**Who needs it and why**
- A provincial grid company equips its pole crews by tender. Crews climb, stand for hours and hold tools overhead.
- They need a full-body work assist exoskeleton: fall harness, arm and leg support, pole climbers for the feet, and a cooled vest.

**What it must do**
- Support 5 kg at each upper arm with the arm level. Arms stay free to rise to 140°.
- Let a 120 kg wearer sit on its legs while working. Either knee takes 360 N m as he sits down. Knees bend freely to 100° for walking.
- Climb poles of 200 to 300 mm diameter, which taper. One climber carries 120 kg.
- Support limbs for an eight-hour shift without charging.
- Cool for three hours from a standard 5 V USB power bank, drawing 13 W. Crews have no freezer in the field.

**Fit and limits**
- Wearers 1.65 to 1.85 m tall, in boots with heels up to 80 mm wide.
- At most 16 kg complete.
- At most 50 mm thick beside the knee, to pass cable and steps.
- Upper and lower halves also work alone. Halves and climbers come apart without tools.
- Rain, grit, air up to 35 °C.

**Standards**
- Fall harness to GB 6095-2021. The tender asks for test reports.

**Volume and cost**
- 100 sets a year.
- Tender price under CNY 60,000 a set, and CNY 150,000 for all tooling together.

**The maker**
- A maker of safety and rehabilitation equipment with machining, sheet metal, welding and sewing. Its suppliers cover castings, forgings, plastics moulding, printing, composites, rubber, heat treatment, springs and electronics.

The designer's answer:

**What the loads come to**

Five kilograms at an upper arm, 270 mm from the shoulder, ask for 49 N × 0.27 m = 13.2 N m.

About 80% of a seated wearer's weight rests on the thighs. If he leans onto one leg, that is 0.8 × 120 × 9.81 = 942 N, say 950 N. At 186 mm above the knee it makes about 180 N m. Sitting down hard doubles this to the 360 N m of the brief.

**Why no joint gets a motor**

The legs mostly hold a fixed angle and the arms mostly balance a fixed weight. Even 10 W of holding power in each of four joints is 320 Wh over a shift, more than four 74 Wh power banks, with motors and gears on top. Springs and locks need none of it. Only the cooler has a supply.

**Locking a knee inside 50 mm**

A friction brake on a 31 mm radius would need 360 / 0.031 = 11.6 kN at its rim, so nearly 39 kN of clamping at a friction of 0.3. A ratchet needs only a light spring.

The hardened 42CrMo4 sector is 10 mm thick, 61 mm across its tips, with a tooth every 10°. The tooth force is about 12 kN. On one tooth it would break the root. Four pawl teeth share it at 3 kN each, with an estimated 550 MPa in the fillets. Such equal shares need closely matched teeth; their pitch tolerance has still to be worked out. The pawl's pivot lies outside the line of force, so load draws it in.

A push-through button holds the pawl out for walking. Locked, the knee can still straighten. The button's inner end then stands 20 mm from the middle and the outer cover 23 mm, so the joint is 43 mm thick.

**Leg links of stock tube**

Moulded carbon links would be light, but each shape and hand needs its own tool. I use bought 20 mm square carbon tube with bonded aluminium ends, and sintered PA12 skins for the shape. A milled 7075 bow in the wall of each thigh shell takes the seat load straight to the tube, so the nylon only spreads it.

Square 14 mm rods slide in the tubes and set the length in 10 mm steps. With the shank drawn out, the rod's first notch outside the link sees 180 × 220 / 510 = 78 N m, and 155 N m in sitting down. Across the notches the section modulus is at most 14 × 11.2² / 6 = 293 mm³, so the stress is at least 530 MPa. Aluminium 7075 yields near 500 MPa, so this rod is hardened 42CrMo4. The free part of the thigh rod lies above the seat, so that rod stays aluminium.

One rocker latch serves both leg lengths, hip width, shoulder height and the waist coupling, nine in all. Its tooth walls face its pivot squarely, so load does not lift it.

**Lifting an arm from the back**

A spring at the shoulder would put its bulk beside the wearer's head. I put two compression springs in an upright behind the shoulder and lead a cord through the hollow swing pin to the lever. Swinging the arm then hardly changes the cord's length.

A 2:1 tackle halves the spring travel, so 97 mm of fitted spring length is enough. The cord's pull equals the force of one spring, at 25.5 N/mm. At the strongest setting with the arm level that is about 27 × 25.5 = 690 N on a 22.6 mm lever arm, or 15.6 N m. I expect about 14 N m after sheave friction. A knob moves the last sheave and brings it down to about 7.5 N m.

Sheaves run on needle bearings and the lever on two 698 ball bearings. The cuff swivels by 100° as the arm comes down in front, so it clears the chest.

A released lever would fly up with some 26 J. A hydraulic damper under the spring carriage takes most of that, and a cross bolt locks the lowered arm.

**Gripping a pole that tapers**

A fixed hook fits one diameter, and the pole changes as the wearer climbs. This hook slides 195 mm through a 40 mm collar while the foot is lifted. Under weight it cocks and locks. With the pole bearing 150 mm from the collar's line, locking needs a friction of 40 / (2 × 150) = 0.13; on the thinnest poles I expect up to 0.16. Hook and collar must therefore never be oiled. But greased steel gives only about 0.1, and a hook that slides drops the wearer. Before any crew climbs, it needs a lock that holds without friction, opens for the way down and leaves the hook its strength.

The hook is a 30 × 20 × 2 mm box. I estimate 660 N m in it with 120 kg on one climber. Its modulus is 1,340 mm³, which gives 490 MPa. A hard step doubles that to 980 MPa. Aluminium would fail; 42CrMo4 at 46 HRC yields near 1,300 MPa. Its fatigue life under repeated steps isn't shown and must be calculated before release. Tread, guide, collar and jaw are one hardened weldment of the same steel.

**The fall path stays textile**

A fall runs through webbing and harness buckles from ring to thighs, never through foam or the frame. Each shoulder strap is one length that crosses the back and goes round the opposite thigh. The back strap with the fall ring is stitched to both over 110 mm at their crossing. Webbing is bought woven to width and rated at 22 kN. Two clamps hold the lumbar plate to the belt without a hole in it.

**Cooling from a 5 V port**

Ice would be simpler, but crews cannot freeze it. A thermoelectric module chills water, which a small pump sends through a hose on the inside of the vest's back. Module, fan and pump take 2.2 + 0.18 + 0.2 A at 5 V, or 12.9 W. Three hours use 39 Wh of a 74 Wh bank.

**Making a hundred sets**

Twenty nylon designs would share CNY 150,000 of tooling at 7,500 each, too little for injection moulds. They are sintered, which also allows undercuts and snap hooks. Most loaded links are milled from 7075 and anodised. Hip, knee and ankle pins are turned stainless steel. Sheet parts are laser cut. The tooling money goes to the pressed vest panels and the rubber vulcanised onto hook and jaw. Bearings, bushes, ball joints, dampers, buckles, lacing dials and coolant couplings are bought.

**Assembly and service**

Hinge bushes go into their links first. Each thigh starts from the knee fork with its pawl and button, then gets tube, skin, rod and shell. The shank is built up likewise from its ratchet, and the knee pin joins the two. Springs and sheaves enter the upright from the side, and a lid closes it; at the lightest setting, with the arm up, the cord's adjuster screwed in and the lid off, the cord can be changed. All fall-bearing seams are sewn before any stiff part is fitted. The cooler hangs on four studs, and its cover snaps off for the power bank and the filler. No wire runs on a limb.

**Check against the brief**

- Arm support, 13.2 N m: about 14 N m expected, only 6% more, and lever and cuff have to be lifted too; to be tested, with stronger springs if it falls short. Lift to 140°: met, 160°.
- Knee, 360 N m: to be tested. Free bend: met, 120°; with the climbers on, the legs must first be spread, because the hooks overlap.
- Poles of 200 to 300 mm: the geometry takes 180 to 340 mm. Locking is not met until the hook has a lock that holds without friction; that lock, and 120 kg on one climber, are to be tested.
- Eight hours without charging the limbs: met.
- Cooling for three hours at 13 W: met by the sum above. It draws only about 7 W from the back, which is modest.
- Wearers: leg lengths met, for 1.60 to 1.90 m. The upright adjusts by 40 mm, so shoulder fit on short wearers is to be tested; if the shoulder head stands too high, the upright must be shortened. Boot heel: met, about 88 mm between the strap screws' heads.
- Mass: the budget is 12.4 kg. With so much metal I expect about 14 kg, still under 16 kg; to be weighed.
- Knee thickness: met, 43 mm.
- Halves and climbers apart without tools: met, by latches. Each half has its own harness or belt; wearing one alone is to be tested.
- Rain, grit and 35 °C: to be tested. Housings drain and hinge bushes run dry, but the hinges have no seals, and the cooler's vents let spray in to its board and power bank. Hinge seals and a splash guard for the cooler have to be designed first.
- GB 6095-2021: to be tested, above all the seams. There is no seat strap, so hanging after a fall is less comfortable.
- Released arm lever: not met. The cuff may still reach 6 m/s by estimate; to be tested. That can injure a face. A slower damper under the carriage is no cure: the cord only pulls, so it cannot brake a lever that already moves, and I estimate that the cuff's speed falls only with the square root of the damping. For 1 m/s the damper would need 36 times the damping, or 1 kN at about 3 mm/s. With the arm level, the springs' 2 × 690 N would then move the carriage at under 4 mm/s. At 11 mm of carriage travel per radian, any lift faster than about 20° a second would get no help. Before any crew wears the arm supports, a brake that acts on the lever itself, holds the cuff to a harmless speed and leaves ordinary lifts their help has to be worked out and tested. The model has neither this brake nor the hook's friction-free lock.
- Price and tooling: not costed; suppliers' quotes must be set against CNY 60,000 a set and CNY 150,000 of tooling before the tender. Stock tube, sintered nylon and the shared latch serve it.

design.py (build123d, millimetres) builds the pieces and their assembly, and ends with product, the parts list, where each made piece names the folder of its shop programs. Its other words: bodies: what moves as one, the first standing still; joins: how the copies of a body hold; joints: a tree, each at 0 in the pose drawn; flexible: thin and springy; stops: copies that meet at the end of a range; couples: gears, screws, belts and cables; followers: pushed along until they touch; springs: their two ends; cables: drawn only; order: each copy with the way it comes from, and how far; show: about six seconds of the product at work; stands: false if it is held, hung or bolted down; carries: the load of its use; yearly: how many are made in a year; spec: the ratings, loads, sizes and flows of such a product; drives: what moves each axis; tools: tool points with their payload. Part 1 of 5:

FILE: design.py
"""Full-body work assist exoskeleton for pole work: harness vest with cooler, two sprung arm supports
two legs with locking knees, and clip-on climbers. The wearer faces +y. Limb pieces are drawn for the
right side, with x outward, y forward and z up the link."""
import functools
import math
from collections import defaultdict, namedtuple

from build123d import *


X, Y, Z = Vector(1, 0, 0), Vector(0, 1, 0), Vector(0, 0, 1)
SIDE, FRONT, PLAN = Plane.YZ, Plane.XZ, Plane.XY
CUT, KEEP = Mode.SUBTRACT, Mode.INTERSECT
# A hole: its mouth, the way in, diameter, depth, and "drill", "core", "flat", "ream", "tap" or "sink"
Bore = namedtuple("Bore", "at way d depth kind through", defaults=("drill", True))

# ---- Skeleton
HIP_AT = (0, -127, 952)  # middle of the rear hip block
HIP_TILT = 8  # the hip frame dips toward the front
TILTED = Pos(HIP_AT) * Rot(-HIP_TILT, 0, 0)
ABDUCTION_X, HIP_REACH, HIP_AHEAD = 60, 144, 128
THIGH, SHANK, CROSS, ANKLE_HEIGHT = 435, 390, 30, 92
BALL_AT = (142, -136, 1022)
SWING_AT, LIFT_AHEAD, LIFT_ABOVE, ARM_LEVER = (0, 41, 347), 28, 42, 270

# ---- Ranges from the neutral stance
ABDUCTION, FLEXION, KNEE, ROLL, PITCH = (-10, 30), (-20, 120), (0, 120), 40, 35
BALL_TILT, BALL_TURN, SWING, LIFT = (-7, 12), (-20, 8), (-45, 75), (0, 160)

# ---- Stance: left (-1) and right (1)
Stance = namedtuple("Stance", "abduction flexion knee sole_pitch hook strap turn lean back swing lift")
STANCE = {-1: Stance(4, 2, 2, 0, 48, 35, 38, 7, 2, 0, 55), 1: Stance(7, 3, 35, -16, 156, 52, 38, 7, 2, 0, 55)}

# ---- Hinges of hip and ankle: one pin, bush and clevis size
PIN_D, PIN_PLAY, PIN_HEAD, PIN_HEAD_H, PIN_THREAD = 10, 0.04, 15, 2, 6
BUSH_D, TONGUE_W, CLEVIS_W, CLEVIS_SLOT = 12, 10, 22, 10.2
EYE_R, EYE_NECK, EYE_SHOULDER, SLEEVE_W, SOCKET_DEPTH = 10, 8, 15, 20, 20
HIP_EYE_L, ANKLE_EYE_L = 75, 50
TIGHT = 0.04  # interference of pressed shafts; dowel holes are reamed half of it under size
LUG_R, LUG_REACH = 3, 12  # stop lugs on the eyes
CLEVIS_FLOOR = EYE_NECK / math.cos(math.radians(FLEXION[0])) - EYE_R * math.tan(math.radians(FLEXION[0]))
LUG_MEETS = math.degrees(math.acos((CLEVIS_FLOOR - LUG_R) / LUG_REACH))

# ---- Sliding rods and their rocker latch; z = 0 is the mouth of the latch's pocket
ROD_W, ROD_R, GROOVE_DEPTH, GROOVE_R, BLADE_T = 14, 3, 2.3, 0.5, 11.9  # the hip members and the coupling's tongue are blades
Rod = namedtuple("Rod", "length out")
THIGH_ROD, SHANK_ROD, UPRIGHT_ROD = Rod(210, (62, 142)), Rod(240, (82, 172)), Rod(95, (27, 67))  # knees 476 to 566 above the sole, for wearers of 1,600 to 1,900 mm
THIGH_CORES, SHANK_CORES = (10, 62, 50), (11, 82, 50)  # bore, and its depth from the outer and the inner end
NOTCH_Z, NOTCH_W, NOTCH_DEPTH, NOTCH_R, NOTCH_PITCH, TOOTH_PLAY = -7.5, 5, 2.8, 1, 10, 0.25
NOTCH_SLANT = 18  # the notch's walls face the latch's pivot, so that neither push nor pull lifts it
MOUTH, LINK_END, STOP_PIN_Z, DOWEL, INSERT_D = 278, 285, -14, 4, 5
LATCH_PIVOT, LATCH_W, LATCH_SLOT, LATCH_LIFT, LATCH_FLOOR, LATCH_POCKET = (-13.5, -36), 9.5, 10, 8, -10.81, 70
LATCH_SPRING_Z, LATCH_TAIL, SMALL_SPRING = -58, -15, (6, 0.7, 11)  # outside, wire, fitted length
LATCH_OUTLINE = [(-9.6, -38, 4), (LATCH_TAIL, -50, 4), (LATCH_TAIL, -66), (-25, -66, 5), (-25, -49, 6), (-18.5, -41, 6), (-18, -3, 3)]
TUBE_W, TUBE_R, TUBE_BORE, TUBE_Z = 20, 4, 14.3, (72, 258)  # carbon tubes inside the housings
FERRULE_W, FERRULE_REAR, FERRULE_FOOT = 23, -18.5, 234
NECK_W, NECK_END = 26, 106

# ---- Knee
DRUM_R, FORK_W, FORK_SLOT, FORK_TOP, FORK_Y = 31, 28, 10.4, 68, (-20, 24)
KNEE_PIN_D, KNEE_BUSH_D = 12, 14
SECTOR_T, TOOTH_TIP, TOOTH_ROOT, TOOTH_PITCH, TOOTH_LAND, TOOTH_FILLET = 10, 30.5, 27.2, 10, 2.5, 0.8
TOOTH_AT, PAWL_TEETH, PAWL_BITE = 93, 4, 2  # 360 N m in sitting down is 3 kN on each of four teeth, and 550 MPa in their fillets
FIRST_LOCK = 2  # knee angle at the first tooth
TANG_W, TANG_END, TANG_PINS, TANG_PIN_D = 24, -67, (-40, -59), 8
SECTOR_HUB, THRUST_WASHER, THRUST_PROUD = 21, (22, 38, 1.5), 0.15  # the washers take the seat's tilting moment
PAWL_AT, PAWL_PIN_D, PAWL_EYE, PAWL_LIFT, PAWL_TAIL, PAWL_STEP, PAWL_TAIL_T = (15, 39), 8, 7.5, 8.5, (5, 11, 60), 48.5, 4
PAWL_SPRING = (6, 0.8, 11)  # 21 N lifted, 11 N in the teeth
BUTTON_Z, BUTTON_D, LOCK_TRAVEL, BUTTON_PROUD, BUTTON_NECK, BUTTON_CONE = 54, 10, 6, 1.5, 4.8, 3
BUTTON_KEEPER, KEEPER_END, DETENT_X, DETENT_DEPTH = (11.2, 59.2), 12, 9.6, 1.5
Plunger = namedtuple("Plunger", "d length ball stroke slot slot_depth sunk")  # sunk: how far its ball is pressed in, lying in a groove
KNEE_PLUNGER, PARK_PLUNGER = Plunger(6, 14, 3.5, 1, 1, 1.2, 0.11), Plunger(4, 9, 2.5, 0.8, 0.6, 0.7, 0.26)
HEAD_Y, HEAD_W, HEAD_END, KNEE_STOP = (-14, 18), NECK_W, -70, 38
COVER_H, COVER_SCREWS = 9, (-15, 15)

# ---- Leg housings: rows of z, rear, front, width, corner radius
THIGH_ROWS = [(FORK_TOP, -21, 25, 30, 5), (120, -25, 26, 30, 10), (175, -25, 25, 30, 11), (230, -21.5, 21, 30, 10), (LINK_END, -20.3, 16, 30, 8)]
SHANK_ROWS = [(-LINK_END, -20.3, 15, 30, 8), (-225, -20.8, 19, 30, 10), (-165, -22, 23, 30, 11), (-105, -22, 25, 30, 9), (-46, -18, 22, 30, 4)]
HOUSING_X, HOUSING_WALL, HOUSING_HOLLOWS, HOUSING_SEAM, DRAIN_AT = 15, 2, [(74, 166), (206, 228)], 210, (7, 77)
SHELL_T, CALF_T, WRAP_T, CUFF_W, SHELL_SCREWS = 4, 2.5, 5, 80, [(y, z) for y in (-14, 14) for z in (176, 196)]
SEAT_W, SEAT_T, SEAT_SWEEP = 66, 6, 30  # pad and wrap are a seat of 146 x 120: 27 kPa with the weight on both thighs
BOW_Z, BOW_H, BOW_Y, BOW_TIP, BOW_TIP_T, BOW_ROOT, SLEEVE_X = 186, 32, (-56.5, -49.5), -105, 3, 10, -50  # the seat bow carries 950 N, and twice that as the wearer sits down
BOW_SWELL = [(SLEEVE_X, -48, -58.5), (BOW_TIP - 1, -48, -54.5), (BOW_TIP - 24, -44.8, -46)]  # the shell thickens outward over the bow: x, front and rear
# Shells: rows of z, depth behind the link, corner radius, flat, radius and sweep of the free edge
THIGH_SHELL = [(80, 50, 32, 58, 75, 32), (150, 50, 32, 58, 75, 34), (215, 51, 33, 58, 80, 36), (280, 60, 42, 56, 90, 38)]
CALF_SHELL = [(-88, 45, 27, 56, 62, 44), (-160, 45, 27, 56, 62, 44), (-222, 44, 26, 54, 61, 40), (-284, 42, 24, 50, 60, 36)]
THIGH_EDGE = [(0, 80), (0, 280), (-20, 280, 6), (-60, 256, 90), (-160, 240, 6), (-142, 80, 16)]
CALF_EDGE = [(0, -88), (-138, -88, 22), (-138, -150, 200), (-116, -284, 22), (0, -284)]
SHELL_FRONT, CUFF_Z, DIAL_Y, DIAL_D, DIAL_SEAT, TAB = 22, {"thigh": 122, "calf": -130}, 45, 30, 10, (22, 40)

# ---- Foot fixture and climber; z = 0 is the ankle's pitch axis
GUIDE, HOOK_BAR, JAW_BAR, BAR_R = (40, 25, 1.5), (30, 20, 2), (30, 25, 1.5), 3  # steel box sections: wide, high, wall
TREAD_T, HEEL_T = 2, 7
TREAD_Z = TREAD_T + GUIDE[1] - ANKLE_HEIGHT
BAR_Z = TREAD_Z - GUIDE[1] / 2
HEEL_Z = TREAD_Z + TREAD_T
SOLE_Z = HEEL_Z + HEEL_T
FOOT_X, HEEL_X, HEEL_Y = -62, (-112, 24), 42
REBATES, REBATE_Z, RAIL_PLAY = {1: 5, -1: 3.5}, 3.5, 0.4  # unequal, so that the climber goes on one way only
HEEL_WINDOWS = [(-94, -30, 4, 32), (-17, -5, 4, 32)]
CRADLE_W, CRADLE_T, CRADLE_FOOT, CRADLE_BACK = 98, 3, 4, -58
CRADLE_EDGE = [(-26, 0), (34, 0), (34, 18, 8), (52, 34, 8), (36, 56, 10), (0, 50, 30), (-70, 56), (-70, 28), (-22, 26, 8)]
CRADLE_WINDOW = [(-14, 10, 2), (26, 10, 2), (16, 38, 2)]
CRADLE_SCREWS, BRACKET_SCREWS = [(x, y) for x in (-39, 39) for y in (-18, 18)], (-17, 17)
STRAP_AT, LADDER, RIVET_HOLE = (36, 39), (220, 18, 2.5), 4.2
FOOT_LATCH_X, FOOT_LATCH_D, FOOT_LATCH_Z, FOOT_LATCH_LIFT, BRACKET_TOP = 16, 8, 10, 4, 31
BOLT_OUT, BOLT_RAMP, BOLT_RAMP_FROM = 3.5, 30, -2.5  # the tread's edge lifts the bolt by its ramp
GUIDE_Y, GUIDE_X, HOOK_R, HOOK_SWEEP, HOOK_TIP = 150, (-197, -66), 135, 102, 85
HOOK_TRAVEL, HOOK_TAIL = 195, 8  # grips poles of 180 to 340 mm, tilted 17 to 26 degrees
COLLAR_L, COLLAR_PLAY = 40, 0.4  # the loaded hook cocks in this length and locks, on a friction of 0.10 to 0.16
JAW_X, JAW_L, JAW_SPLAY = -97, 230, 12
BRACE, BRACE_END = (20, 1.2), 8  # round tube: outside and wall
TUBE_PLUG = (2, 10)  # head and skirt of the plugs in jaw and brace
PAD_WALL, HOOK_PAD, JAW_PAD = 1.5, (3, 7), (5, 10)  # rubber at the edges and at the ridge of the face that grips
JAW_PAD_FROM, JAW_PAD_LIP = 105, 8
RAIL_X, RAIL_Y, RAIL_SCREWS, RAIL_SCREW_Y = (-100, 33), 51.5, (-84, -28, 27), 47
GUSSET_Y, TREAD_TOE = (96, GUIDE_Y - 8), GUIDE_Y + 16
GUSSET_OUTLINE = [(-146, GUSSET_Y[1], 4), (-146, 132, 4), (-124, 122, 25), (-116, GUSSET_Y[0], 4), (-90, GUSSET_Y[0], 4), (-68, 132, 4), (-68, GUSSET_Y[1], 4)]
TREAD_OUTLINE = [(RAIL_X[1], -53, 4), (RAIL_X[1], 53, 4), (-8, 56, 12), (-12, TREAD_TOE, 14), (-104, TREAD_TOE, 10), (-116, GUSSET_Y[1], 10), *GUSSET_OUTLINE[:4],
                 (-118, -9, 4), (RAIL_X[0], -9, 11), (RAIL_X[0], -53, 4)]
TREAD_WINDOWS = [*((x, y, 26, h, 7) for x in (-33, -67) for y, h in ((72, 32), (112, 32), (149, 20))), *((x, y, 54, 31, 12) for x in (-66, -2) for y in (-24.5, 24.5))]

# ---- Hip frame; z = 0 is the middle of the rear block
BLOCK_H, BLOCK_BOSS, LINK_L, LINK_H, LINK_Y, LINK_LID_T = 26, 16, 84, 32, (-18, 6.05), 3
MEMBER_H, MEMBER_TAIL, MEMBER_CHAMFER, WIDTH_TRAVEL = 20, 42, 46, 10
LINK_SCREWS = [(x, z) for x in (30, 76) for z in (-13, 13)]
LINK_PIN_X = 58
TONGUE_WIDE, TONGUE_SCREWS = 30, (-8, 8)
RECEIVER_Z, RECEIVER_W = (972, 1039), 56
RECEIVER_MOUTH, RECEIVER_H = Pos(0, HIP_AT[1], RECEIVER_Z[1]), RECEIVER_Z[1] - RECEIVER_Z[0]
RECEIVER_SCREWS = [(x, z) for x in (-22, 22) for z in (982, 1028)]

# ---- Upright; z = 0 is the centre of its ball
UPRIGHT_W, UPRIGHT_WALL, UPRIGHT_FACET, UPRIGHT_FOOT, ROOM_Z = 28, 2.5, 6, 13, (112, 324)
UPRIGHT_OUTLINE = [(-36.5, UPRIGHT_FOOT), (13, UPRIGHT_FOOT), (18, 40), (18, 261), (55, 310), (55, 346), (25, 346), (-36.5, 286)]
UPRIGHT_ROOM = [(-33.5, ROOM_Z[0]), (14.5, ROOM_Z[0]), (14.5, 265), (50.5, 313), (50.5, ROOM_Z[1]), (6.5, ROOM_Z[1]), (-33.5, 285)]
DAMPER_AT, DAMPER, DAMPER_ROD, DAMPER_BUTTON, DAMPER_STROKE = (0, -17.5, 24), (15, 83), (6, 56), (14, 4), 40  # under the carriage
UPRIGHT_HOLLOW, UPRIGHT_SWELL = [(-33.5, DAMPER_AT[2]), (-12, DAMPER_AT[2]), (-12, 92), (-33.5, 92)], [(8, 26), (21, 52, 30), (21, 82, 30), (8, 108)]
UPRIGHT_SCREWS, LID_TAB = [(-28.5, 103), (-8, 263), (8, 263), (-30.5, 280), (10, 314), (29, 288)], (-12, 96)
SPRING_Y, MAIN_SPRING, BULKHEAD = (-21, 2), (22, 4, 97), (258, 268)  # two springs of 25.5 N/mm: 100 to 900 N in the cord
SPRING_GUIDE, CARRIAGE_H, CARRIAGE_PLAY, CARRIAGE_RANGE = (10, 13, 85), 24, 0.25, (-25, 11)
SHEAVE_R, SHEAVE_D, SHEAVE_W, NEEDLE_D, AXLE_D, SHEAVE_ROOM = 10, 23, 9, 10, 6, 9.6  # each runs on an HK0609 needle bearing
CORD_D, ADJUSTER, ADJUSTER_NUT = 2, (8, 4.5, 18), (13, 4)  # thread, bore and length; flats and height
IDLERS = [(10.5, 281), (SWING_AT[1] - SHEAVE_R, 308)]
AXLE_END, IDLER_WAY = 12.1, [(10, 295), (-9, 291)]  # the idlers go in behind their bridge and slide forward under it
BUSH_WINDOW = (31.5, 315.5)  # lower rear corner of the opening for the lower swing bush and the clip
BRIDGE_REAR = [BUSH_WINDOW, (BUSH_WINDOW[0], ROOM_Z[1]), (19, ROOM_Z[1]), (19, 305.5, 10), (-11, BULKHEAD[1])]
BRIDGE_FRONT, BRIDGE_WEB = [(13, BULKHEAD[1]), (19.5, 280), (25, 291), (45.5, BUSH_WINDOW[1])], [(18, BULKHEAD[1]), (53, BUSH_WINDOW[1])]
SWING_PIN_D, SWING_BUSH, SWING_STOP_R, SWING_STOP_L = 10, (10, 12, 7, 18), 12, 8

# ---- Shoulder head; the origin is the lift axis
HEAD_T, LEVER_ROOM, YOKE_ROOM, HEAD_BASE, HEAD_ROOF, HEAD_TOP = 28, 13, 16, -26, 51, 58
LEVER_W, LEVER_T, HUB_R, HUB_W, HUB_SLOT, HUB_END = 15, 6, 14, 12, 4.6, 36
CORD_EYE, EYE_PIN_D = (26, 3), 5  # 7.5 to 14.2 N m at 90 degrees of lift; below about 15 degrees the cord is past centre
BUMPER, BUMPER_REACH = (5, 12, 12), 41  # a rubber sleeve ends the lift
CLIP, SMALL_CLIP = (8, 16, 1), (4, 9, 0.7)
PARK_R, PARK_ANGLE, PARK_SPIGOT, PARK_TRAVEL, PARK_HEAD, FINGER_ROOM = 16.8, 190, 5, 4, (18, 3), 6  # a cross bolt locks the lowered lever
HEAD_OUTLINE = [(-LEVER_W / 2, -LIFT_ABOVE), (-LEVER_W / 2, HEAD_BASE + 2, 2.6), (14, -8, 10), (15, 12, 20), (7.5, HEAD_ROOF), (3, HEAD_TOP, 4), (-48, HEAD_TOP, 6), (-44, -LIFT_ABOVE, 2)]
HEAD_SCREWS, HEAD_REAR = [(-39, -14), (-39, 6), (-39, 22), (-39, 42)], -30.5
HEAD_POCKETS = [(-27, -12.5, 15, 48), (-6, 7.5, 13, 36)]
BEARING = (8, 11.5, 19, 6)  # 698: bore, inner ring, outside, width
YOKE_Y, YOKE_Z, YOKE_TRAVEL, YOKE_SIZE, YOKE_SLOT = SHEAVE_R - LIFT_AHEAD, 26, 6, (-12.4, 9, -6, 19), 13
STEM_D, STEM_L, STEM_PITCH = 5, 27, 0.8
KNOB_D, KNOB_H, KNOB_SHANK, KNOB_LOBES, KEEPER_D = 28, 15, 10, 5, 3
KNOB_BEARING = (10.2, 18, 5.5)  # F10-18M
ARM_R, ARM_CUFF_L, ARM_STRAP_W, ARM_PAD_T, ARM_SCREWS, SHORT_ARM, TAPE_T = 52, 70, 50, 6, (-9, 9), -27, 1.5
LEAF_L, LEAF_T, KNUCKLE_R, KNUCKLE_PLAY, CUFF_EAR, CUFF_SWIVEL = 32, 6, 5.2, 0.3, 10, 100  # the cuff swivels about the lever's upper edge
ARM_X = -(LEVER_T / 2 + LEAF_T + SHELL_T + ARM_R)

# ---- Vest: rows of z, half width, rear, front, fullness
VEST_ROWS = [(1000, 153, -111, 108, 2.6), (1050, 152, -111, 109, 2.6), (1100, 154, -111, 111, 2.6), (1150, 161, -116, 114, 2.7),
             (1200, 171, -129, 118, 2.7), (1250, 178, -141, 122, 2.7), (1300, 182, -149, 123, 2.7), (1350, 182, -152, 113, 2.7),
             (1395, 177, -147, 92, 2.8), (1435, 166, -132, 64, 2.9), (1468, 152, -103, 33, 3.2), (1491, 137, -64, 0, 3.6), (1497, 128, -38, -22, 4)]
VEST_T, BINDING_W, BINDING_T = 4, 11, 2
VEST_SEAM = [(-1, 900), (-1, 1300), (-30, 1350), (-30, 1600)]  # down the flanks and over the shoulders
ARMHOLE = [(-30, 1184), (-78, 1215), (-104, 1300), (-102, 1392), (-76, 1450), (-30, 1472), (18, 1450), (56, 1384), (64, 1290), (30, 1208)]
NECK_BACK, NECK_FRONT = [(-92, 1520), (-72, 1456, 40), (72, 1456, 40), (92, 1520)], [(-90, 1520), (-62, 1375, 55), (62, 1375, 55), (90, 1520)]
PATCH_AT, PATCH, SLIT_Z, VEST_GAP = (-157, 1400), (78, 72), 1415, 6
VEST_STRAP_Z, VEST_STRAP_W, VEST_STRAP_R = (1095, 1185), 25, 200  # two buckled straps close the front, round waists of 840 to 1,200 mm
WEB_W, WEB_T, LEG_WEB_W, BELT_Z = 45, 2, 40, 1020
EYE_LAP, ADJUST_TAIL, CROSS_SPLAY, STRAP_EXIT_Z, SPINE_OPENING = 70, 185, 20, 1060, (-64, 64, 1122, 1184)
SPINE_RISE, SPINE_R, SPINE_BENDS, SPINE_FLAT = 163, 100, (14, -6.5), 24  # the straps follow the hollow of the back
WAIST_X, WAIST_BACK, WAIST_FRONT, WAIST_R, WAIST_T, WAIST_Z = 154, -111, 153, 73, 5, (968, 1050)
RING_Y, RING_WIRE, RING_FLARE, RING_LOOP = -26, 6, 4, 4.1
FRONT_LAP, FRONT_BELT_DIP = (-10, 62), 7
PLATE_Y, PLATE_T, PLATE_X, PLATE_TOP, PLATE_BEND = WAIST_BACK - WAIST_T - WEB_T, 3, 112, 1136, 4
CLAMP_X, CLAMP, CLAMP_SCREWS, CLAMP_RELIEF, LEG_STRAP_X = (-36, 36), (16, 72, 5), (-29, 29), 1.6, 63
SKIRT_Y, SKIRT_Z, SKIRT_SCREWS = -156, (984, 1027), [(-10.5, 1018), (10.5, 1018)]

# ---- Cooler; the origin is the foot of its front face
COOLER_AT, COOLER_W, COOLER_WALL = (0, -133, 1041), 210, 2
COOLER_H, COOLER_DEPTH, COOLER_EDGE, POCKET_FOOT = 158, 62, 10, 20
STUDS, STUD_D, STUD_HEAD, KEYHOLE = [(x, z) for x in (-75, 75) for z in (26, 84)], 6, 11, 12
KEY_FINGER, KEY_BARB = (4.5, 19), 0.45  # width and length; the four fingers take 30 N to pass
BASE_T, COVER_STOPS = 2.5, {(-90, 152): 90, (90, 152): 90, (92, 6): 270, (-92, 6): 270}  # each with the way to its wall
COVER_HOOKS, COVER_HOOK, COVER_BARB = (17, 137), (10, 2.2, 16), 0.7  # width, thickness and length; the cover pulls off with 55 N
FLAP_HEM = 40
BANK, BANK_AT = (70, 27, 105), (-61, -6, 18)
STACK_AT, STACK_Y, MODULE_W = (45, 58), (-5, -8, -20, -24), 40  # clamp bar, water block, module, sink
SINK, SINK_BASE, SINK_FINS, SINK_FIN_T = (50, 58, 34), 5, 13, 1.2  # 0.9 K/W: in air of 35 C the module pumps 10 W, 7 of them from the back
SINK_SCREWS, SINK_POSTS, CONE_WASHER = [(0, -26), (0, 26)], [(16, -26), (-16, 26)], (3.2, 7, 0.6)
FAN_AT, FAN_WALL = (77, -38, STACK_AT[1]), 6.6
FAN_S = 40  # side of the square frame
FAN_T = 20  # depth of the frame
FAN_P = 32  # pitch of the four screw holes
FAN_HOLE = 3.5  # screw hole
FAN_FL = 3.5  # thickness of each of the two flanges
FAN_BORE = 37.4  # air duct's inner diameter
FAN_HUB = 22  # rotor hub's diameter
FAN_BLADES = 7  # blades
FAN_ARMS = 3  # struts that hold the motor
FAN_ARM = 2.5  # depth of the struts
FAN_WIRE = 1.2  # lead's outer diameter
BOARD, BOARD_AT, BOARD_HOLES = (56, 52, 1.6), (6, -9, 120), [(x, y) for x in (-24, 24) for y in (-22, 22)]
PUMP_AT, PUMP, TANK_AT, TANK = (-7, 19), (28, 30), (66, 122), (48, 26, 34)
SWITCH_TAB, SWITCH_AT, LAMP_AT = (18, 50, -24), (28, -14, 0), (42, -14, 0)
HOSE_RUNS, SLEEVE_Z, SLEEVE_T = range(128, 50, -24), (1215, 1285), 0.8  # the hose crosses each shoulder blade four times
HOSE_D, HOSE_EXITS = 6, [(-10, 97), (-10, 116)]
COUPLINGS, COUPLING_Y, COUPLING_D, KEEPER_W, VEST_PORT_X = [(153.3, 1078, 2), (156.5, 1118, 7)], -14, 14, 20, 143  # x, z and lean on the right flank
Plug = namedtuple("Plug", "piece height pitch")
POWER_PLUG, SIGNAL_PLUG = Plug("Board plug", 9.8, 2.5), Plug("Signal plug", 8, 2)  # JST XH and PH, so that no signal lead fits a power header
PLUGS = {"supply": (-21, 10, POWER_PLUG), "module": (21, -10, POWER_PLUG), "fan": (21, 0, POWER_PLUG), "hot probe": (21, 10, SIGNAL_PLUG),
         "switch": (-13.5, -21, SIGNAL_PLUG), "pump": (-4.5, -21, POWER_PLUG), "cold probe": (4.5, -21, SIGNAL_PLUG), "lamp": (13.5, -21, SIGNAL_PLUG)}


# ======== Sketches and features that many pieces share
def polar(r, angle, about=(0, 0)):
    return (about[0] + r * math.cos(math.radians(angle)), about[1] + r * math.sin(math.radians(angle)))


def outline(corners):
    """A polygon; a third number rounds that corner."""
    with BuildSketch(mode=Mode.PRIVATE) as sketch:
        points = [c[:2] for c in corners]
        turning = sum(a[0] * b[1] - a[1] * b[0] for a, b in zip(points, points[1:] + points[:1]))
        Polygon(*(points if turning > 0 else points[::-1]), align=None)
        for corner in corners:
            if len(corner) > 2:
                fillet(sketch.vertices().sort_by_distance((*corner[:2], 0))[0], corner[2])
    return sketch.sketch


def panel(u0, u1, v0, v1, r=0):
    return outline([(*p, r) if r else p for p in ((u0, v0), (u1, v0), (u1, v1), (u0, v1))])


def square(w, r=0):
    return panel(-w / 2, w / 2, -w / 2, w / 2, r)


def disc(d, at=(0, 0)):
    with BuildSketch(mode=Mode.PRIVATE) as sketch:
        with Locations(at):
            Circle(d / 2)
    return sketch.sketch


def slot(a, b, w):
    with BuildSketch(mode=Mode.PRIVATE) as sketch:
        SlotCenterPoint(((a[0] + b[0]) / 2, (a[1] + b[1]) / 2), b, w)
    return sketch.sketch


def arc_slot(r, start, end, w, about=(0, 0)):
    with BuildSketch(mode=Mode.PRIVATE) as sketch:
        SlotArc(Edge.make_three_point_arc(*((*polar(r, a, about), 0) for a in (start, (start + end) / 2, end))), w)
    return sketch.sketch


def walk(start, heading, path, aside=0):
    """Lines (two points) and arcs (three) of a path, or of its parallel to the left.
    A number in the path is a straight; (radius, angle) turns left, or right if the angle is negative."""
    at, runs = polar(aside, heading + 90, start), []
    for move in path:
        if isinstance(move, tuple):
            hand = math.copysign(1, move[1])
            r = move[0] - hand * aside
            centre = polar(r, heading + 90 * hand, at)
            runs.append([at, *(polar(r, heading - 90 * hand + move[1] * k, centre) for k in (0.5, 1))])
            heading += move[1]
        else:
            runs.append([at, polar(move, heading, at)])
        at = runs[-1][-1]
    return runs


def band(start, heading, path, t):
    """The edge view of a strip t thick whose middle follows the path."""
    left, right = walk(start, heading, path, t / 2), walk(start, heading, path, -t / 2)
    with BuildSketch(mode=Mode.PRIVATE) as sketch:
        with BuildLine():
            for run in left + right + [[left[0][0], right[0][0]], [left[-1][-1], right[-1][-1]]]:
                Line(*run) if len(run) == 2 else ThreePointArc(*run)
        make_face()
    return sketch.sketch


def both_ways(middle, half):
    """Start, heading and path of a band that runs alike to both sides of its middle."""
    end, turned = walk(middle, 0, half)[-1][-1], sum(m[1] for m in half if isinstance(m, tuple))
    return (-end[0], end[1]), -turned, [*half[:0:-1], 2 * half[0], *half[1:]]


def prism(view, sketch, a, b, mode=Mode.ADD):
    """Extrudes a sketch from a to b: SIDE (y, z) along x, FRONT (x, z) along y, PLAN (x, y) along z."""
    way = Y if view is FRONT else view.z_dir
    extrude(Pos(way * a) * (view * sketch), amount=b - a, dir=way, mode=mode)


def across(sketch, w, mode=Mode.ADD):
    prism(SIDE, sketch, -w / 2, w / 2, mode)


def peg(at, way, d, length, mode=Mode.ADD):
    extrude(Plane(at, z_dir=way) * disc(d), amount=length, mode=mode)


def spin(profile, at=(0, 0, 0), way=Z, mode=Mode.ADD):
    """Revolves a profile of (radius, height) about an axis."""
    revolve(Plane(at, z_dir=way).location * (FRONT * outline(profile)), Axis(at, way), mode=mode)


COARSE = {3: 0.5, 4: 0.7, 5: 0.8, 6: 1, 8: 1.25}
POINT = 0.18  # height of a 140 degree drill point, in diameters
TAP_RUN = 3  # pitches drilled beyond a blind thread


def drill(bores):
    for at, way, d, depth, kind, through in bores:
        profile = [(0, 0), (d / 2, 0), (d / 2, depth), (0, depth)]
        if kind == "sink":  # seat of an ISO 10642 head
            head = 1.12 * math.floor(d)
            profile[1:2] = [(head, 0), (d / 2, head - d / 2)]
        elif kind == "core":  # ends in the point of a twist drill
            profile[2] = (d / 2, depth - 0.3 * d)
        elif kind == "ream" and round(d) >= 8:  # lead-in
            profile[1:2] = [(d / 2 + 0.3, 0), (d / 2, 0.3)]
        if kind in ("tap", "ream") and not through:
            core, end = (d - COARSE[d], depth + TAP_RUN * COARSE[d]) if kind == "tap" else (d - 0.2, depth + 0.6)
            profile[-1:] = [(core / 2, depth), (core / 2, end), (0, end + POINT * core)]
        spin(profile, at, way, CUT)


def turned(profile, bores=()):
    with BuildPart() as piece:
        spin(profile)
        drill(bores)
    return piece.part


def ring(bore, outside, length):
    return turned([(bore / 2, 0), (outside / 2, 0), (outside / 2, length), (bore / 2, length)])


def other_hand(part):
    with BuildPart() as piece:
        add(part)
        mirror(about=SIDE, mode=Mode.REPLACE)
    return piece.part


def hexagon(flats):
    return outline([polar(flats / math.sqrt(3), 60 * k) for k in range(6)])


def eye(lugs, neck):
    """An eye on a neck that runs down; its stop lugs stand at these angles from straight up."""
    with BuildSketch(mode=Mode.PRIVATE) as sketch:
        Circle(EYE_R)
        add(panel(-EYE_NECK, EYE_NECK, -neck, 0))
        for angle in lugs:
            add(slot((0, 0), polar(LUG_REACH, 90 - angle), 2 * LUG_R))
        fillet([v for v in sketch.vertices() if abs(math.hypot(v.X, v.Y) - EYE_R) < 0.01 and abs(v.Y) > 0.01], 1.6)
    return sketch.sketch


@functools.cache
def latch_pocket(end=6):
    """The room of a rocker latch, open toward the rod where its tooth reaches in."""
    with BuildPart(mode=Mode.PRIVATE) as room:
        prism(FRONT, panel(-LATCH_SLOT / 2, LATCH_SLOT / 2, -LATCH_POCKET, end, 3.2), -30, LATCH_FLOOR)
        prism(FRONT, panel(-LATCH_SLOT / 2, LATCH_SLOT / 2, -52, end, 3.2), -30, -BLADE_T / 2 + 1)
    return room.part


NOTCH_FRAME = Pos(0, -BLADE_T / 2, NOTCH_Z) * Rot(-NOTCH_SLANT, 0, 0)  # on the latched face; y runs into it
ON_ROD = Pos(0, (BLADE_T - ROD_W) / 2, 0)  # the same latch serves the thicker rods


def notch(mouths):
    half = NOTCH_W / 2
    section = SIDE * outline([(-2, -half), (NOTCH_DEPTH, -half, NOTCH_R), (NOTCH_DEPTH, half, NOTCH_R), (-2, half)])
    for place in mouths:
        extrude(place * NOTCH_FRAME * section, amount=TONGUE_WIDE, both=True, mode=CUT)


# ======== Latches, pins and rods
LATCH_BORES = [Bore((LATCH_W / 2, *LATCH_PIVOT), -X, DOWEL + 0.2, LATCH_W),
               Bore((0, LATCH_TAIL, LATCH_SPRING_Z), -Y, SMALL_SPRING[0] + 0.5, LATCH_TAIL - LATCH_FLOOR + SMALL_SPRING[2], "flat", False)]


def make_rocker_latch():
    half = NOTCH_W / 2 - TOOTH_PLAY
    tooth = [(-7, half, 2), (NOTCH_DEPTH, half, NOTCH_R), (NOTCH_DEPTH, -half, NOTCH_R), (-3.5, -half, 1.6)]
    with BuildPart() as lever:
        across(outline([(*tuple((NOTCH_FRAME * Pos(0, y, z)).position)[1:], r) for y, z, r in tooth] + LATCH_OUTLINE), LATCH_W)
        drill(LATCH_BORES)
    return lever.part


def pin_profile(d, grip):
    r, head, end = (d - PIN_PLAY) / 2, (d + PIN_HEAD - PIN_D) / 2, -grip - 0.1
    return [(0, end), (r - 0.5, end), (r, end + 0.5), (r, 0), (head, 0), (head, PIN_HEAD_H - 0.8), (head - 0.8, PIN_HEAD_H), (0, PIN_HEAD_H)]


HINGE_PIN, KNEE_PIN = pin_profile(PIN_D, CLEVIS_W), pin_profile(KNEE_PIN_D, FORK_W)
HINGE_PIN_BORES, KNEE_PIN_BORES = ([Bore((0, 0, p[0][1]), Z, PIN_THREAD, 12, "tap", False)] for p in (HINGE_PIN, KNEE_PIN))


def make_hinge_pin():
    return turned(HINGE_PIN, HINGE_PIN_BORES)


def make_knee_pin():
    return turned(KNEE_PIN, KNEE_PIN_BORES)


ROD_BORES = [Bore((ROD_W / 2, 0, -SOCKET_DEPTH / 2), -X, DOWEL, ROD_W)]


def rod_bar(size):
    with BuildPart() as bar:
        prism(PLAN, square(ROD_W, ROD_R), -size.length, 0)
    return bar.part


def sliding_rod(size, bores, corner=0):
    """z = 0 is the outer end."""
    least, most = size.out
    with BuildPart() as rod:
        add(rod_bar(size))
        notch([Pos(0, 0, -out) * ON_ROD for out in range(least, most + 1, NOTCH_PITCH)])  # length notches
        for side in (-1, 1):  # grooves for the stop screw
            groove = slot((0, STOP_PIN_Z - least - 0.2), (0, STOP_PIN_Z - most + 0.2), DOWEL + 0.4)
            prism(SIDE, groove, side * (ROD_W / 2 - GROOVE_DEPTH), side * ROD_W, CUT)
        if corner:
            fillet([edge for edge in rod.edges() if abs(abs(edge.center().X) - (ROD_W / 2 - GROOVE_DEPTH)) < 0.001 and abs(edge.center().Y) < DOWEL], corner)
        drill(bores)
    return rod.part


def rod_cores(size, d, outer, inner):
    return [Bore((0, 0, 0), -Z, d, outer, "core", False), Bore((0, 0, -size.length), Z, d, inner, "core", False)]


THIGH_ROD_CORE, SHANK_ROD_CORE = rod_cores(THIGH_ROD, *THIGH_CORES), rod_cores(SHANK_ROD, *SHANK_CORES)


def make_thigh_rod():
    return sliding_rod(THIGH_ROD, ROD_BORES + THIGH_ROD_CORE)


def make_shank_rod():
    """Hardened steel, solid where it is notched: drawn right out it bears 78 N m, and twice that as the wearer sits down."""
    return sliding_rod(SHANK_ROD, ROD_BORES + SHANK_ROD_CORE, GROOVE_R)


def eye_bores(length, pin):
    return [Bore((TONGUE_W / 2, 0, 0), -X, BUSH_D, TONGUE_W, "ream"), Bore(pin * SLEEVE_W / 2 + Z * (SOCKET_DEPTH / 2 - length), -pin, DOWEL, SLEEVE_W)]


HIP_EYE_BORES = [*eye_bores(HIP_EYE_L, X), Bore((0, 0, SOCKET_DEPTH - HIP_EYE_L), Z, 12, 36, "flat", False)]
ANKLE_EYE_BORES = eye_bores(ANKLE_EYE_L, Y)


def rod_eye(length, lugs, bores):
    with BuildPart() as end:
        prism(PLAN, square(SLEEVE_W), -length, -EYE_SHOULDER)
        across(eye(lugs, EYE_SHOULDER), TONGUE_W)
        prism(PLAN, square(ROD_W + 0.1, ROD_R), -length, SOCKET_DEPTH - length, CUT)
        drill(bores)
    return end.part


def make_hip_eye():
    return rod_eye(HIP_EYE_L, [FLEXION[1] + LUG_MEETS - 90], HIP_EYE_BORES)


def make_ankle_eye():
    return rod_eye(ANKLE_EYE_L, [LUG_MEETS + ROLL, -LUG_MEETS - ROLL], ANKLE_EYE_BORES)


# ======== Hip frame
HIP_BLOCK_BORES = [*(Bore((s * ABDUCTION_X, -CLEVIS_W / 2, 0), Y, PIN_D, CLEVIS_W, "ream") for s in (-1, 1)),
                   *(Bore((x, -CLEVIS_W / 2, 2), Y, 5.5, 5, "sink") for x in TONGUE_SCREWS),
                   *(Bore((x, BLOCK_BOSS, -3), -Y, 4, 10, "tap", False) for x in (-30, 30))]
TONGUE_FOOT = -7  # floor of the tongue's socket
# The link's lugs stand alike up and down, so that one link serves both sides; a step in the slot's floor shifts the range
LINK_LUG = 60
LINK_FLOORS = [LUG_REACH * math.cos(math.radians(LINK_LUG - abs(end))) + LUG_R for end in ABDUCTION]


def make_hip_block():
    with BuildPart() as block:
        prism(FRONT, slot((-ABDUCTION_X, 0), (ABDUCTION_X, 0), BLOCK_H), -CLEVIS_W / 2, CLEVIS_W / 2)
        for s in (-1, 1):
            prism(FRONT, panel(s * 21, s * 39, -BLOCK_H / 2, 7, 5), CLEVIS_W / 2, BLOCK_BOSS)  # seat of the lower belt
            for floor, low in zip(LINK_FLOORS, (-BLOCK_H, -6)):
                prism(SIDE, panel(-CLEVIS_SLOT / 2, CLEVIS_SLOT / 2, low, BLOCK_H, 4.2), s * (ABDUCTION_X - floor), s * 2 * ABDUCTION_X, CUT)
            prism(FRONT, panel(s * 20, s * 40, -9, 9, 4), -CLEVIS_W / 2, 3, CUT)  # lightening pocket
        prism(PLAN, panel(-TONGUE_WIDE / 2 - 3.2, TONGUE_WIDE / 2 + 3.2, -6, 6, 3.2), TONGUE_FOOT, BLOCK_H, CUT)
        drill(HIP_BLOCK_BORES)
    return block.part


BLOCK_FRAME = RECEIVER_MOUTH.inverse() * TILTED
TONGUE_BORES = [Bore((BLOCK_FRAME * Pos(x, -BLADE_T / 2, 2)).position, Y.rotate(Axis.X, -HIP_TILT), 5, BLADE_T, "tap") for x in TONGUE_SCREWS]


def make_coupling_tongue():
    """Stands in the tilted hip block and rises plumb into the receiver"""
    def tilted(y, z, *r):
        p = (BLOCK_FRAME * Pos(0, y, z)).position
        return (p.Y, p.Z, *r)

    h, low = BLADE_T / 2, -RECEIVER_H
    with BuildPart() as tongue:
        across(outline([tilted(-h, TONGUE_FOOT, 0.5), tilted(h, TONGUE_FOOT, 0.5), tilted(h, BLOCK_H / 2), (h, low - 2, 6), (h, 3, 1), (NOTCH_DEPTH + 0.5 - h, 3), (-h, -1.5),
                        (-h, low), (-h - 4, low), (-h - 4, low - 2), tilted(-h, BLOCK_H / 2 + 2, 3.1)]), TONGUE_WIDE)
        prism(FRONT, panel(-9, 9, low + 8, -18, 5), -h, h - 2.5, CUT)  # lightening pocket
        notch([Pos()])
        drill(TONGUE_BORES)
    return tongue.part


LINK_MOUTH = Pos(LINK_L, 0, 0) * Rot(0, 90, 0)
LINK_BORES = [Bore((0, TONGUE_W / 2, 0), -Y, BUSH_D, TONGUE_W, "ream"), Bore((LINK_L + LATCH_PIVOT[1], LATCH_PIVOT[0], LINK_H / 2), -Z, DOWEL, LINK_H),
              *(Bore((x, LINK_Y[1], z), -Y, 3, 8, "tap", False) for x, z in LINK_SCREWS)]


def make_hip_link():
    """Swings on the abduction pin and holds the hip member at the width that is set."""
    with BuildPart() as link:
        prism(FRONT, outline([(16, -EYE_NECK), (26, -LINK_H / 2, 4), (LINK_L, -LINK_H / 2, 3), (LINK_L, LINK_H / 2, 3), (26, LINK_H / 2, 4), (16, EYE_NECK)]), *LINK_Y)
        prism(FRONT, Rot(0, 0, 90) * eye([LINK_LUG, -LINK_LUG], 16), -TONGUE_W / 2, TONGUE_W / 2)
        prism(FRONT, panel(MEMBER_TAIL - WIDTH_TRAVEL - 5, LINK_L + 9, -MEMBER_H / 2 - 0.05, MEMBER_H / 2 + 0.05, 4.2), -LINK_Y[1], LINK_Y[1], CUT)
        add(LINK_MOUTH * latch_pocket(), mode=CUT)
        drill(LINK_BORES)
    return link.part


def make_link_lid():
    with BuildPart() as lid:
        with BuildSketch():
            add(panel(25, LINK_L, -LINK_H / 2 - 1, LINK_H / 2 + 1, 3))
            with Locations(*LINK_SCREWS):
                Circle(1.7, mode=CUT)
            add(slot((LINK_PIN_X - WIDTH_TRAVEL + 0.2, 0), (LINK_PIN_X + WIDTH_TRAVEL - 0.2, 0), DOWEL + 0.4), mode=CUT)  # ends the width setting
        extrude(amount=LINK_LID_T)
    return lid.part


MEMBER_BORES = [Bore((HIP_REACH + CLEVIS_W / 2, HIP_AHEAD, 0), -X, PIN_D, CLEVIS_W, "ream"), Bore((LINK_PIN_X, -BLADE_T / 2, 0), Y, DOWEL, BLADE_T, "tap")]

MEMBER_SLANT = 57
MEMBER_FACE = walk((HIP_REACH - MEMBER_CHAMFER, BLADE_T / 2), MEMBER_SLANT, [11, 15, 15, 15, 5, (36, 90 - MEMBER_SLANT), 8])
MEMBER_POCKETS = [Bore((*polar(1, run + 90, at), 0), Vector(polar(1, run - 90)), 13, 11, "core", False)  # lightened from the face toward the wearer
                  for at, run in (*((end, MEMBER_SLANT) for _, end in MEMBER_FACE[:4]), (MEMBER_FACE[-2][1], (MEMBER_SLANT + 90) / 2), (MEMBER_FACE[-1][1], 90))]


def make_hip_member():
    h, w, x, c = BLADE_T / 2, CLEVIS_W / 2, HIP_REACH, MEMBER_CHAMFER
    with BuildPart() as member:
        prism(PLAN, outline([(MEMBER_TAIL, -h, 1), (x - c + 6, -h, 16), (x + h + 1, c + 14, 50), (x + h + 1, HIP_AHEAD - 36, 12), (x + w, HIP_AHEAD - 22, 12), (x + w, HIP_AHEAD + EYE_R),
                             (x - w, HIP_AHEAD + EYE_R), (x - w, HIP_AHEAD - 22, 12), (x - h - 1, HIP_AHEAD - 36, 12), (x - h - 1, c + 20, 36), (x - c, h, 6), (MEMBER_TAIL, h, 1)]), -MEMBER_H / 2, MEMBER_H / 2)
        prism(SIDE, slot((-MEMBER_H, 0), (HIP_AHEAD, 0), MEMBER_H), 0, 2 * x, KEEP)
        prism(SIDE, panel(HIP_AHEAD - CLEVIS_FLOOR, 2 * HIP_AHEAD, -MEMBER_H, MEMBER_H), x - CLEVIS_SLOT / 2, x + CLEVIS_SLOT / 2, CUT)
        notch([Pos(step, 0, 0) * LINK_MOUTH for step in (WIDTH_TRAVEL, 0, -WIDTH_TRAVEL)])  # width notches
        drill(MEMBER_BORES + MEMBER_POCKETS)
    return member.part


# ======== Knee
FORK_BORES = [Bore((FORK_W / 2, 0, 0), -X, KNEE_PIN_D, FORK_W, "ream"), Bore((FORK_W / 2, *PAWL_AT), -X, PAWL_PIN_D - TIGHT / 2, FORK_W, "ream"),
              Bore((FORK_W / 2, 0, BUTTON_Z), -X, BUTTON_D, FORK_W, "ream"),
              Bore((0, PAWL_TAIL[1] + 3, BUTTON_Z), Y, PAWL_SPRING[0] + 0.5, PAWL_SPRING[2] - 3, "flat", False),
              *(Bore((s * DETENT_X, FORK_Y[1], BUTTON_Z), -Y, KNEE_PLUNGER.d, FORK_Y[1] - 3.8, "tap") for s in (-1, 1)),
              *(Bore((s * BUTTON_KEEPER[0], y, BUTTON_KEEPER[1]), way, KEEPER_D, abs(y - KEEPER_END) + 1, through=False) for s in (-1, 1) for y, way in zip(FORK_Y, (Y, -Y))),
              *(Bore((s * FORK_W / 2, 0, z), -s * X, 3, (FORK_W - FORK_SLOT) / 2, "tap") for s in (-1, 1) for z in COVER_SCREWS)]


def make_knee_fork():
    folded = 270 - KNEE[1]
    nose = [polar(r, folded, polar(HEAD_Y[0], folded + 90)) for r in (20, KNEE_STOP)]  # the shank head lands here at full bend
    with BuildPart() as fork:
        with BuildSketch(SIDE) as cheek:
            Circle(DRUM_R)
            add(outline([*nose, (FORK_Y[0], 46, 20), (FORK_Y[0], FORK_TOP), (FORK_Y[1], FORK_TOP), (FORK_Y[1], 34, 40), polar(DRUM_R, 14)]))
            add(outline([(HEAD_Y[1], 0), (HEAD_Y[1], -KNEE_STOP), (HEAD_Y[1] + 4, -KNEE_STOP, 3), polar(DRUM_R, -16)]))  # straight-leg stop
            fillet([cheek.vertices().sort_by_distance((*near, 0))[0] for near in (polar(DRUM_R, folded - 27), polar(DRUM_R, -54))], 3.1)
        extrude(amount=FORK_W / 2, both=True)
        prism(PLAN, square(NECK_W, 5), FORK_TOP, NECK_END)
        prism(PLAN, square(TUBE_W + 0.2, TUBE_R + 0.1), TUBE_Z[0], NECK_END, CUT)
        prism(FRONT, panel(-FORK_SLOT / 2, FORK_SLOT / 2, -50, 50, 4.1), -40, 40, CUT)
        prism(FRONT, panel(-FORK_SLOT / 2, FORK_SLOT / 2, 0, 66, 4.1), -40, PAWL_TAIL[1] + 3, CUT)  # the pawl's window
        for s in (-1, 1):  # lightening pockets
            for angles in ((150, 235), (-55, 30)):
                prism(SIDE, arc_slot(19, *angles, 12.4), s * (FORK_SLOT / 2 + 3.8), s * FORK_W, CUT)
        drill(FORK_BORES)
    return fork.part


PAWL_NOSE = TOOTH_AT + (PAWL_TEETH - 1) * TOOTH_PITCH
SECTOR_BORES = [Bore((SECTOR_T / 2, 0, 0), -X, KNEE_BUSH_D, SECTOR_T, "ream"), *(Bore((SECTOR_T / 2, 0, z), -X, TANG_PIN_D + 0.02, SECTOR_T, "ream") for z in TANG_PINS)]


def make_knee_sector():
    teeth = []
    for angle in range(TOOTH_AT + FIRST_LOCK, PAWL_NOSE + KNEE[1], TOOTH_PITCH):
        teeth += [(*polar(TOOTH_ROOT, angle), TOOTH_FILLET), polar(TOOTH_TIP, angle), polar(TOOTH_TIP, angle + TOOTH_LAND)]  # round roots
    with BuildPart() as sector:
        with BuildSketch(SIDE):
            Circle(SECTOR_HUB)
            add(outline([(0, 0), polar(SECTOR_HUB, TOOTH_AT - 45), polar(TOOTH_ROOT, TOOTH_AT - 5), *teeth, (-TANG_W / 2, -25.5, TOOTH_FILLET), (-TANG_W / 2, TANG_END, 8),
                         (TANG_W / 2, TANG_END, 8), (TANG_W / 2, -21, 6), polar(SECTOR_HUB, -30)]))
        extrude(amount=SECTOR_T / 2, both=True)
        bore, outside, t = THRUST_WASHER
        for s in (-1, 1):
            prism(SIDE, disc(outside + 0.3) - disc(bore - 0.3), s * (SECTOR_T / 2 + THRUST_PROUD - t), s * SECTOR_T, CUT)
        drill([Bore((SECTOR_T / 2, *polar((bore + outside) / 4, angle)), -X, 6, SECTOR_T) for angle in range(-10, 200, 40)])  # lightening, under the washers
        drill(SECTOR_BORES)
    return sector.part


PAWL_BORES = [Bore((SECTOR_T / 2, *PAWL_AT), -X, PAWL_PIN_D + 0.05, SECTOR_T, "ream")]

def make_knee_pawl():
    """Drawn lifted, as for walking. Its pivot lies outside the teeth's line of force, so that load draws it in."""
    def lifted(point, *r):
        p = Vector(point[0] - PAWL_AT[0], point[1] - PAWL_AT[1]).rotate(Axis.Z, -PAWL_LIFT)
        return (p.X + PAWL_AT[0], p.Y + PAWL_AT[1], *r)

    (rear, front, top), (y, z), tip, teeth = PAWL_TAIL, PAWL_AT, TOOTH_TIP - PAWL_BITE, []
    root = tip + TOOTH_TIP - TOOTH_ROOT
    for angle in range(PAWL_NOSE, TOOTH_AT - 1, -TOOTH_PITCH):
        teeth += [lifted(polar(tip, angle), 0.3), lifted(polar(tip, angle - TOOTH_LAND)), lifted(polar(root, angle - TOOTH_PITCH), TOOTH_FILLET)]
    with BuildPart() as pawl:
        across(outline([*teeth, (y + PAWL_EYE, z - PAWL_EYE - 1, PAWL_EYE - 0.5), (y + PAWL_EYE, z + PAWL_EYE, PAWL_EYE), (front, z + PAWL_EYE, 1.6),
                        (front, top, 2), (rear, top, 2), (rear, PAWL_STEP - 3, 2), lifted(polar(root + 6, PAWL_NOSE), 4)]), SECTOR_T)
        for s in (-1, 1):  # the tail is thinned to fall into the button's neck
            prism(SIDE, panel(0, 20, PAWL_STEP, top), s * PAWL_TAIL_T / 2, s * SECTOR_T, CUT)
        drill(PAWL_BORES)
    return pawl.part


def clip_groove(r, z, clip):
    """The groove of a DIN 6799 clip, below z on a shaft of radius r."""
    root, low = clip[0] / 2, z - clip[2] - 0.05
    return [(r, low), (root, low), (root, z), (r, z)]


def detents(r, first, travel, half, depth):
    """Two grooves for a ball plunger, one for each end of the travel."""
    return [p for z in (first, first + travel) for p in ((r, z - half), (r - depth, z), (r, z + half))]


def pull_head(r, z):
    """A mushroom head on a stem of radius r: the palm pushes it, and two fingers pull it."""
    rim, h = PARK_HEAD[0] / 2, PARK_HEAD[1]
    return [(r, z), (rim - 0.5, z), (rim, z + 0.5), (rim, z + h - 1), (rim - 1, z + h), (0, z + h)]


def button_profile():
    """A two-way button: pushed from outside it locks, pushed back it frees the knee. Its plain end lies below the cover's face;
    it takes 20 N to leave a detent, and nearly half its travel before the pawl begins to fall."""
    r, end, top, neck = (BUTTON_D - PIN_PLAY) / 2, -FORK_W / 2, FORK_W / 2 + LOCK_TRAVEL + BUTTON_PROUD, BUTTON_NECK / 2
    low, high, keeper = *(LOCK_TRAVEL + s * (PAWL_TAIL_T / 2 + 0.2) for s in (-1, 1)), BUTTON_KEEPER[0] - KEEPER_D / 2
    cam = [(r, low - BUTTON_CONE), (neck, low), (neck, high), (r, high)]  # the cone lifts the pawl, the neck lets it fall
    groove = [(r, keeper), (3.6, keeper), (3.6, keeper + KEEPER_D + LOCK_TRAVEL), (r, keeper + KEEPER_D + LOCK_TRAVEL)]
    return [(0, end), (r - 1, end), (r, end + 1), *detents(r, -DETENT_X, LOCK_TRAVEL, DETENT_DEPTH, DETENT_DEPTH), *cam, *groove, (r, top - 1), (r - 1, top), (0, top)]


def make_lock_button():
    return turned(button_profile())


SHANK_HEAD_BORES = [Bore((HEAD_W / 2, 0, z), -X, TANG_PIN_D - TIGHT / 2, HEAD_W, "ream") for z in TANG_PINS]


def make_shank_head():
    with BuildPart() as head:
        across(panel(*HEAD_Y, HEAD_END, -DRUM_R - 1.5), HEAD_W)
        prism(PLAN, square(NECK_W, 5), -NECK_END, HEAD_END)
        prism(PLAN, square(TUBE_W + 0.2, TUBE_R + 0.1), -NECK_END, -TUBE_Z[0], CUT)
        prism(FRONT, panel(-SECTOR_T / 2 - 0.05, SECTOR_T / 2 + 0.05, TANG_END - 3, 0, 3.2), -40, 40, CUT)
        drill(SHANK_HEAD_BORES)
    return head.part


def make_knee_cover():
    """z = 0 lies on the fork's outer cheek; y runs up the thigh."""
    with BuildPart() as cover:
        prism(PLAN, outline([(-24, 30, 12), (-27, -14, 16), (0, -33, 14), (27, -14, 16), (24, 30, 12)]), 0, COVER_H)
        chamfer(cover.edges().group_by(Axis.Z)[-1], 2.5)
        prism(PLAN, panel(-21, 21, -16, 27, 9) - [disc(10, (0, y)) for y in COVER_SCREWS], 0, COVER_H - 2.5, CUT)
        for y in COVER_SCREWS:
            peg((0, y, 0), Z, 3.4, COVER_H, CUT)
            peg((0, y, COVER_H), -Z, 6.4, 4, CUT)
    return cover.part


# ======== Housings, shells and cuffs
def leg_loft(rows, wall=0):
    with BuildPart(mode=Mode.PRIVATE) as skin:
        loft([PLAN.offset(z) * panel(wall - w / 2, w / 2 - wall, rear + wall, front - wall, r - wall) for z, rear, front, w, r in rows])
    return skin.part


def mouth(way):
    """The frame of the latch at the top of the thigh (1) or the foot of the shank (-1)."""
    return Pos(0, 0, way * MOUTH) * Rot(0, 0 if way > 0 else 180, 0) * ON_ROD


def mouth_axes(place):
    """Where the latch's pin and the rod's stop screw lie, in y and z."""
    return [tuple((place * Pos(0, *LATCH_PIVOT)).position)[1:], (0, (place * Pos(0, 0, STOP_PIN_Z)).position.Z)]


def ferrule_section(play=0):
    w = FERRULE_W / 2 + play
    half = [(w - 2.5, FERRULE_REAR - play, 2.5), (w, -10, 8), (w, w, 5.5)]
    return outline(half + [(-x, *rest) for x, *rest in half[::-1]])


def make_tube_ferrule():
    """Bonded over the tube's end. Its closed collar bears the rod, and it holds the latch's pin and the stop screw"""
    pivot, stop = mouth_axes(mouth(1))
    with BuildPart() as ferrule:
        prism(PLAN, ferrule_section(), FERRULE_FOOT, LINK_END)
        prism(PLAN, square(TUBE_W + 0.2, TUBE_R + 0.1), 0, TUBE_Z[1], CUT)
        prism(PLAN, square(ROD_W + 0.3, ROD_R + 0.1), 0, LINK_END, CUT)
        add(mouth(1) * latch_pocket(1), mode=CUT)
        drill([Bore((FERRULE_W / 2, *pivot), -X, DOWEL, FERRULE_W), *(Bore((s * FERRULE_W / 2, *stop), -s * X, DOWEL, (FERRULE_W - ROD_W) / 2, "tap") for s in (-1, 1))])
    return ferrule.part


def housing(rows, way):
    with BuildPart() as link:
        add(leg_loft(rows))
        with BuildPart(mode=CUT):
            add(leg_loft(rows, HOUSING_WALL))
            across(Sketch() + [panel(-40, 40, way * low, way * high) for low, high in HOUSING_HOLLOWS], 4 * HOUSING_X, KEEP)
            across(panel(-40, 0, way * HOUSING_HOLLOWS[1][0], way * LINK_END), LATCH_SLOT + 2 * HOUSING_WALL, CUT)  # the latch's bed
        prism(PLAN, square(NECK_W + 0.4, 5), 0, way * (NECK_END + 0.5), CUT)
        prism(PLAN, square(TUBE_W + 0.3, TUBE_R), 0, way * TUBE_Z[1], CUT)
        prism(PLAN, ferrule_section(0.2), way * (FERRULE_FOOT - 0.5), way * (LINK_END + 1), CUT)
        if way < 0:
            peg((0, HEAD_Y[0], TANG_PINS[1]), -Y, 5, 10, CUT)  # drain
            prism(PLAN, panel(-HEAD_W / 2 - 0.3, HEAD_W / 2 + 0.3, HEAD_Y[0] - 0.3, HEAD_Y[1] + 0.3), HEAD_END, 0, CUT)
            for y, z in SHELL_SCREWS:
                peg((SHELL_X, y, -z), X, 7, 6)
                peg((SHELL_X, y, -z), X, 2.3, 12, CUT)
        else:  # the seat bow's eye goes in from the inner side
            prism(PLAN, outline([(-20, 18.3), (-2, 18.3), (12.9, 13.8, 4), (12.9, -13.8, 4), (-2, -19.4), (SHELL_X + BOW_ROOT + 0.5, -23), (SHELL_X + BOW_ROOT + 0.3, -30), (-20, -30)]),
                  BOW_Z - BOW_H / 2 - 0.3, BOW_Z + BOW_H / 2 + 0.3, CUT)
            for s in (-1, 1):  # two drains above the pawl's window
                peg((s * DRAIN_AT[0], 0, DRAIN_AT[1]), -Y, 3, 30, CUT)
        with BuildPart(mode=CUT):  # the seam beside the latch
            prism(PLAN, square(80), way * HOUSING_SEAM, way * (HOUSING_SEAM + 1))
            if way < 0:  # and the one down the back of the shank
                prism(PLAN, panel(-0.5, 0.5, -40, 0), -HOUSING_SEAM, -40)
            add(leg_loft(rows, 0.6), mode=CUT)
        add(mouth(way) * latch_pocket(1), mode=CUT)
        pivot, stop = mouth_axes(mouth(way))
        across(disc(DOWEL + 0.6, pivot), 4 * HOUSING_X, CUT)
        prism(SIDE, disc(DOWEL + 0.6, stop), 0, 2 * HOUSING_X, CUT)
    return link.part


@functools.cache
def make_thigh_housing_right():
    return housing(THIGH_ROWS, 1)


@functools.cache
def make_shank_housing_right():
    return housing(SHANK_ROWS, -1)


SHELL_X = -HOUSING_X - 0.5  # the shell's outer face, on the housing's bosses
BOW_BORES = [Bore((SHELL_X, y, z - BOW_Z), X, 3, 10, "tap", False) for y, z in SHELL_SCREWS]


def make_seat_bow():
    root, (rear, front) = SHELL_X + BOW_ROOT, BOW_Y
    with BuildPart() as bow:
        prism(PLAN, outline([(SHELL_X, 18, 1), (-2, 18, 6), (12.6, 13.5, 4), (12.6, -13.5, 4), (root, -20, 5.2), (root, rear, 32),
                             (SLEEVE_X, rear, 60), (BOW_TIP, front - BOW_TIP_T, 1.2), (BOW_TIP, front, 1.2), (SHELL_X, front, 28)]), -BOW_H / 2, BOW_H / 2)
        prism(PLAN, square(TUBE_W + 0.2, TUBE_R + 0.1), -BOW_H, BOW_H, CUT)
        drill(BOW_BORES)
    return bow.part
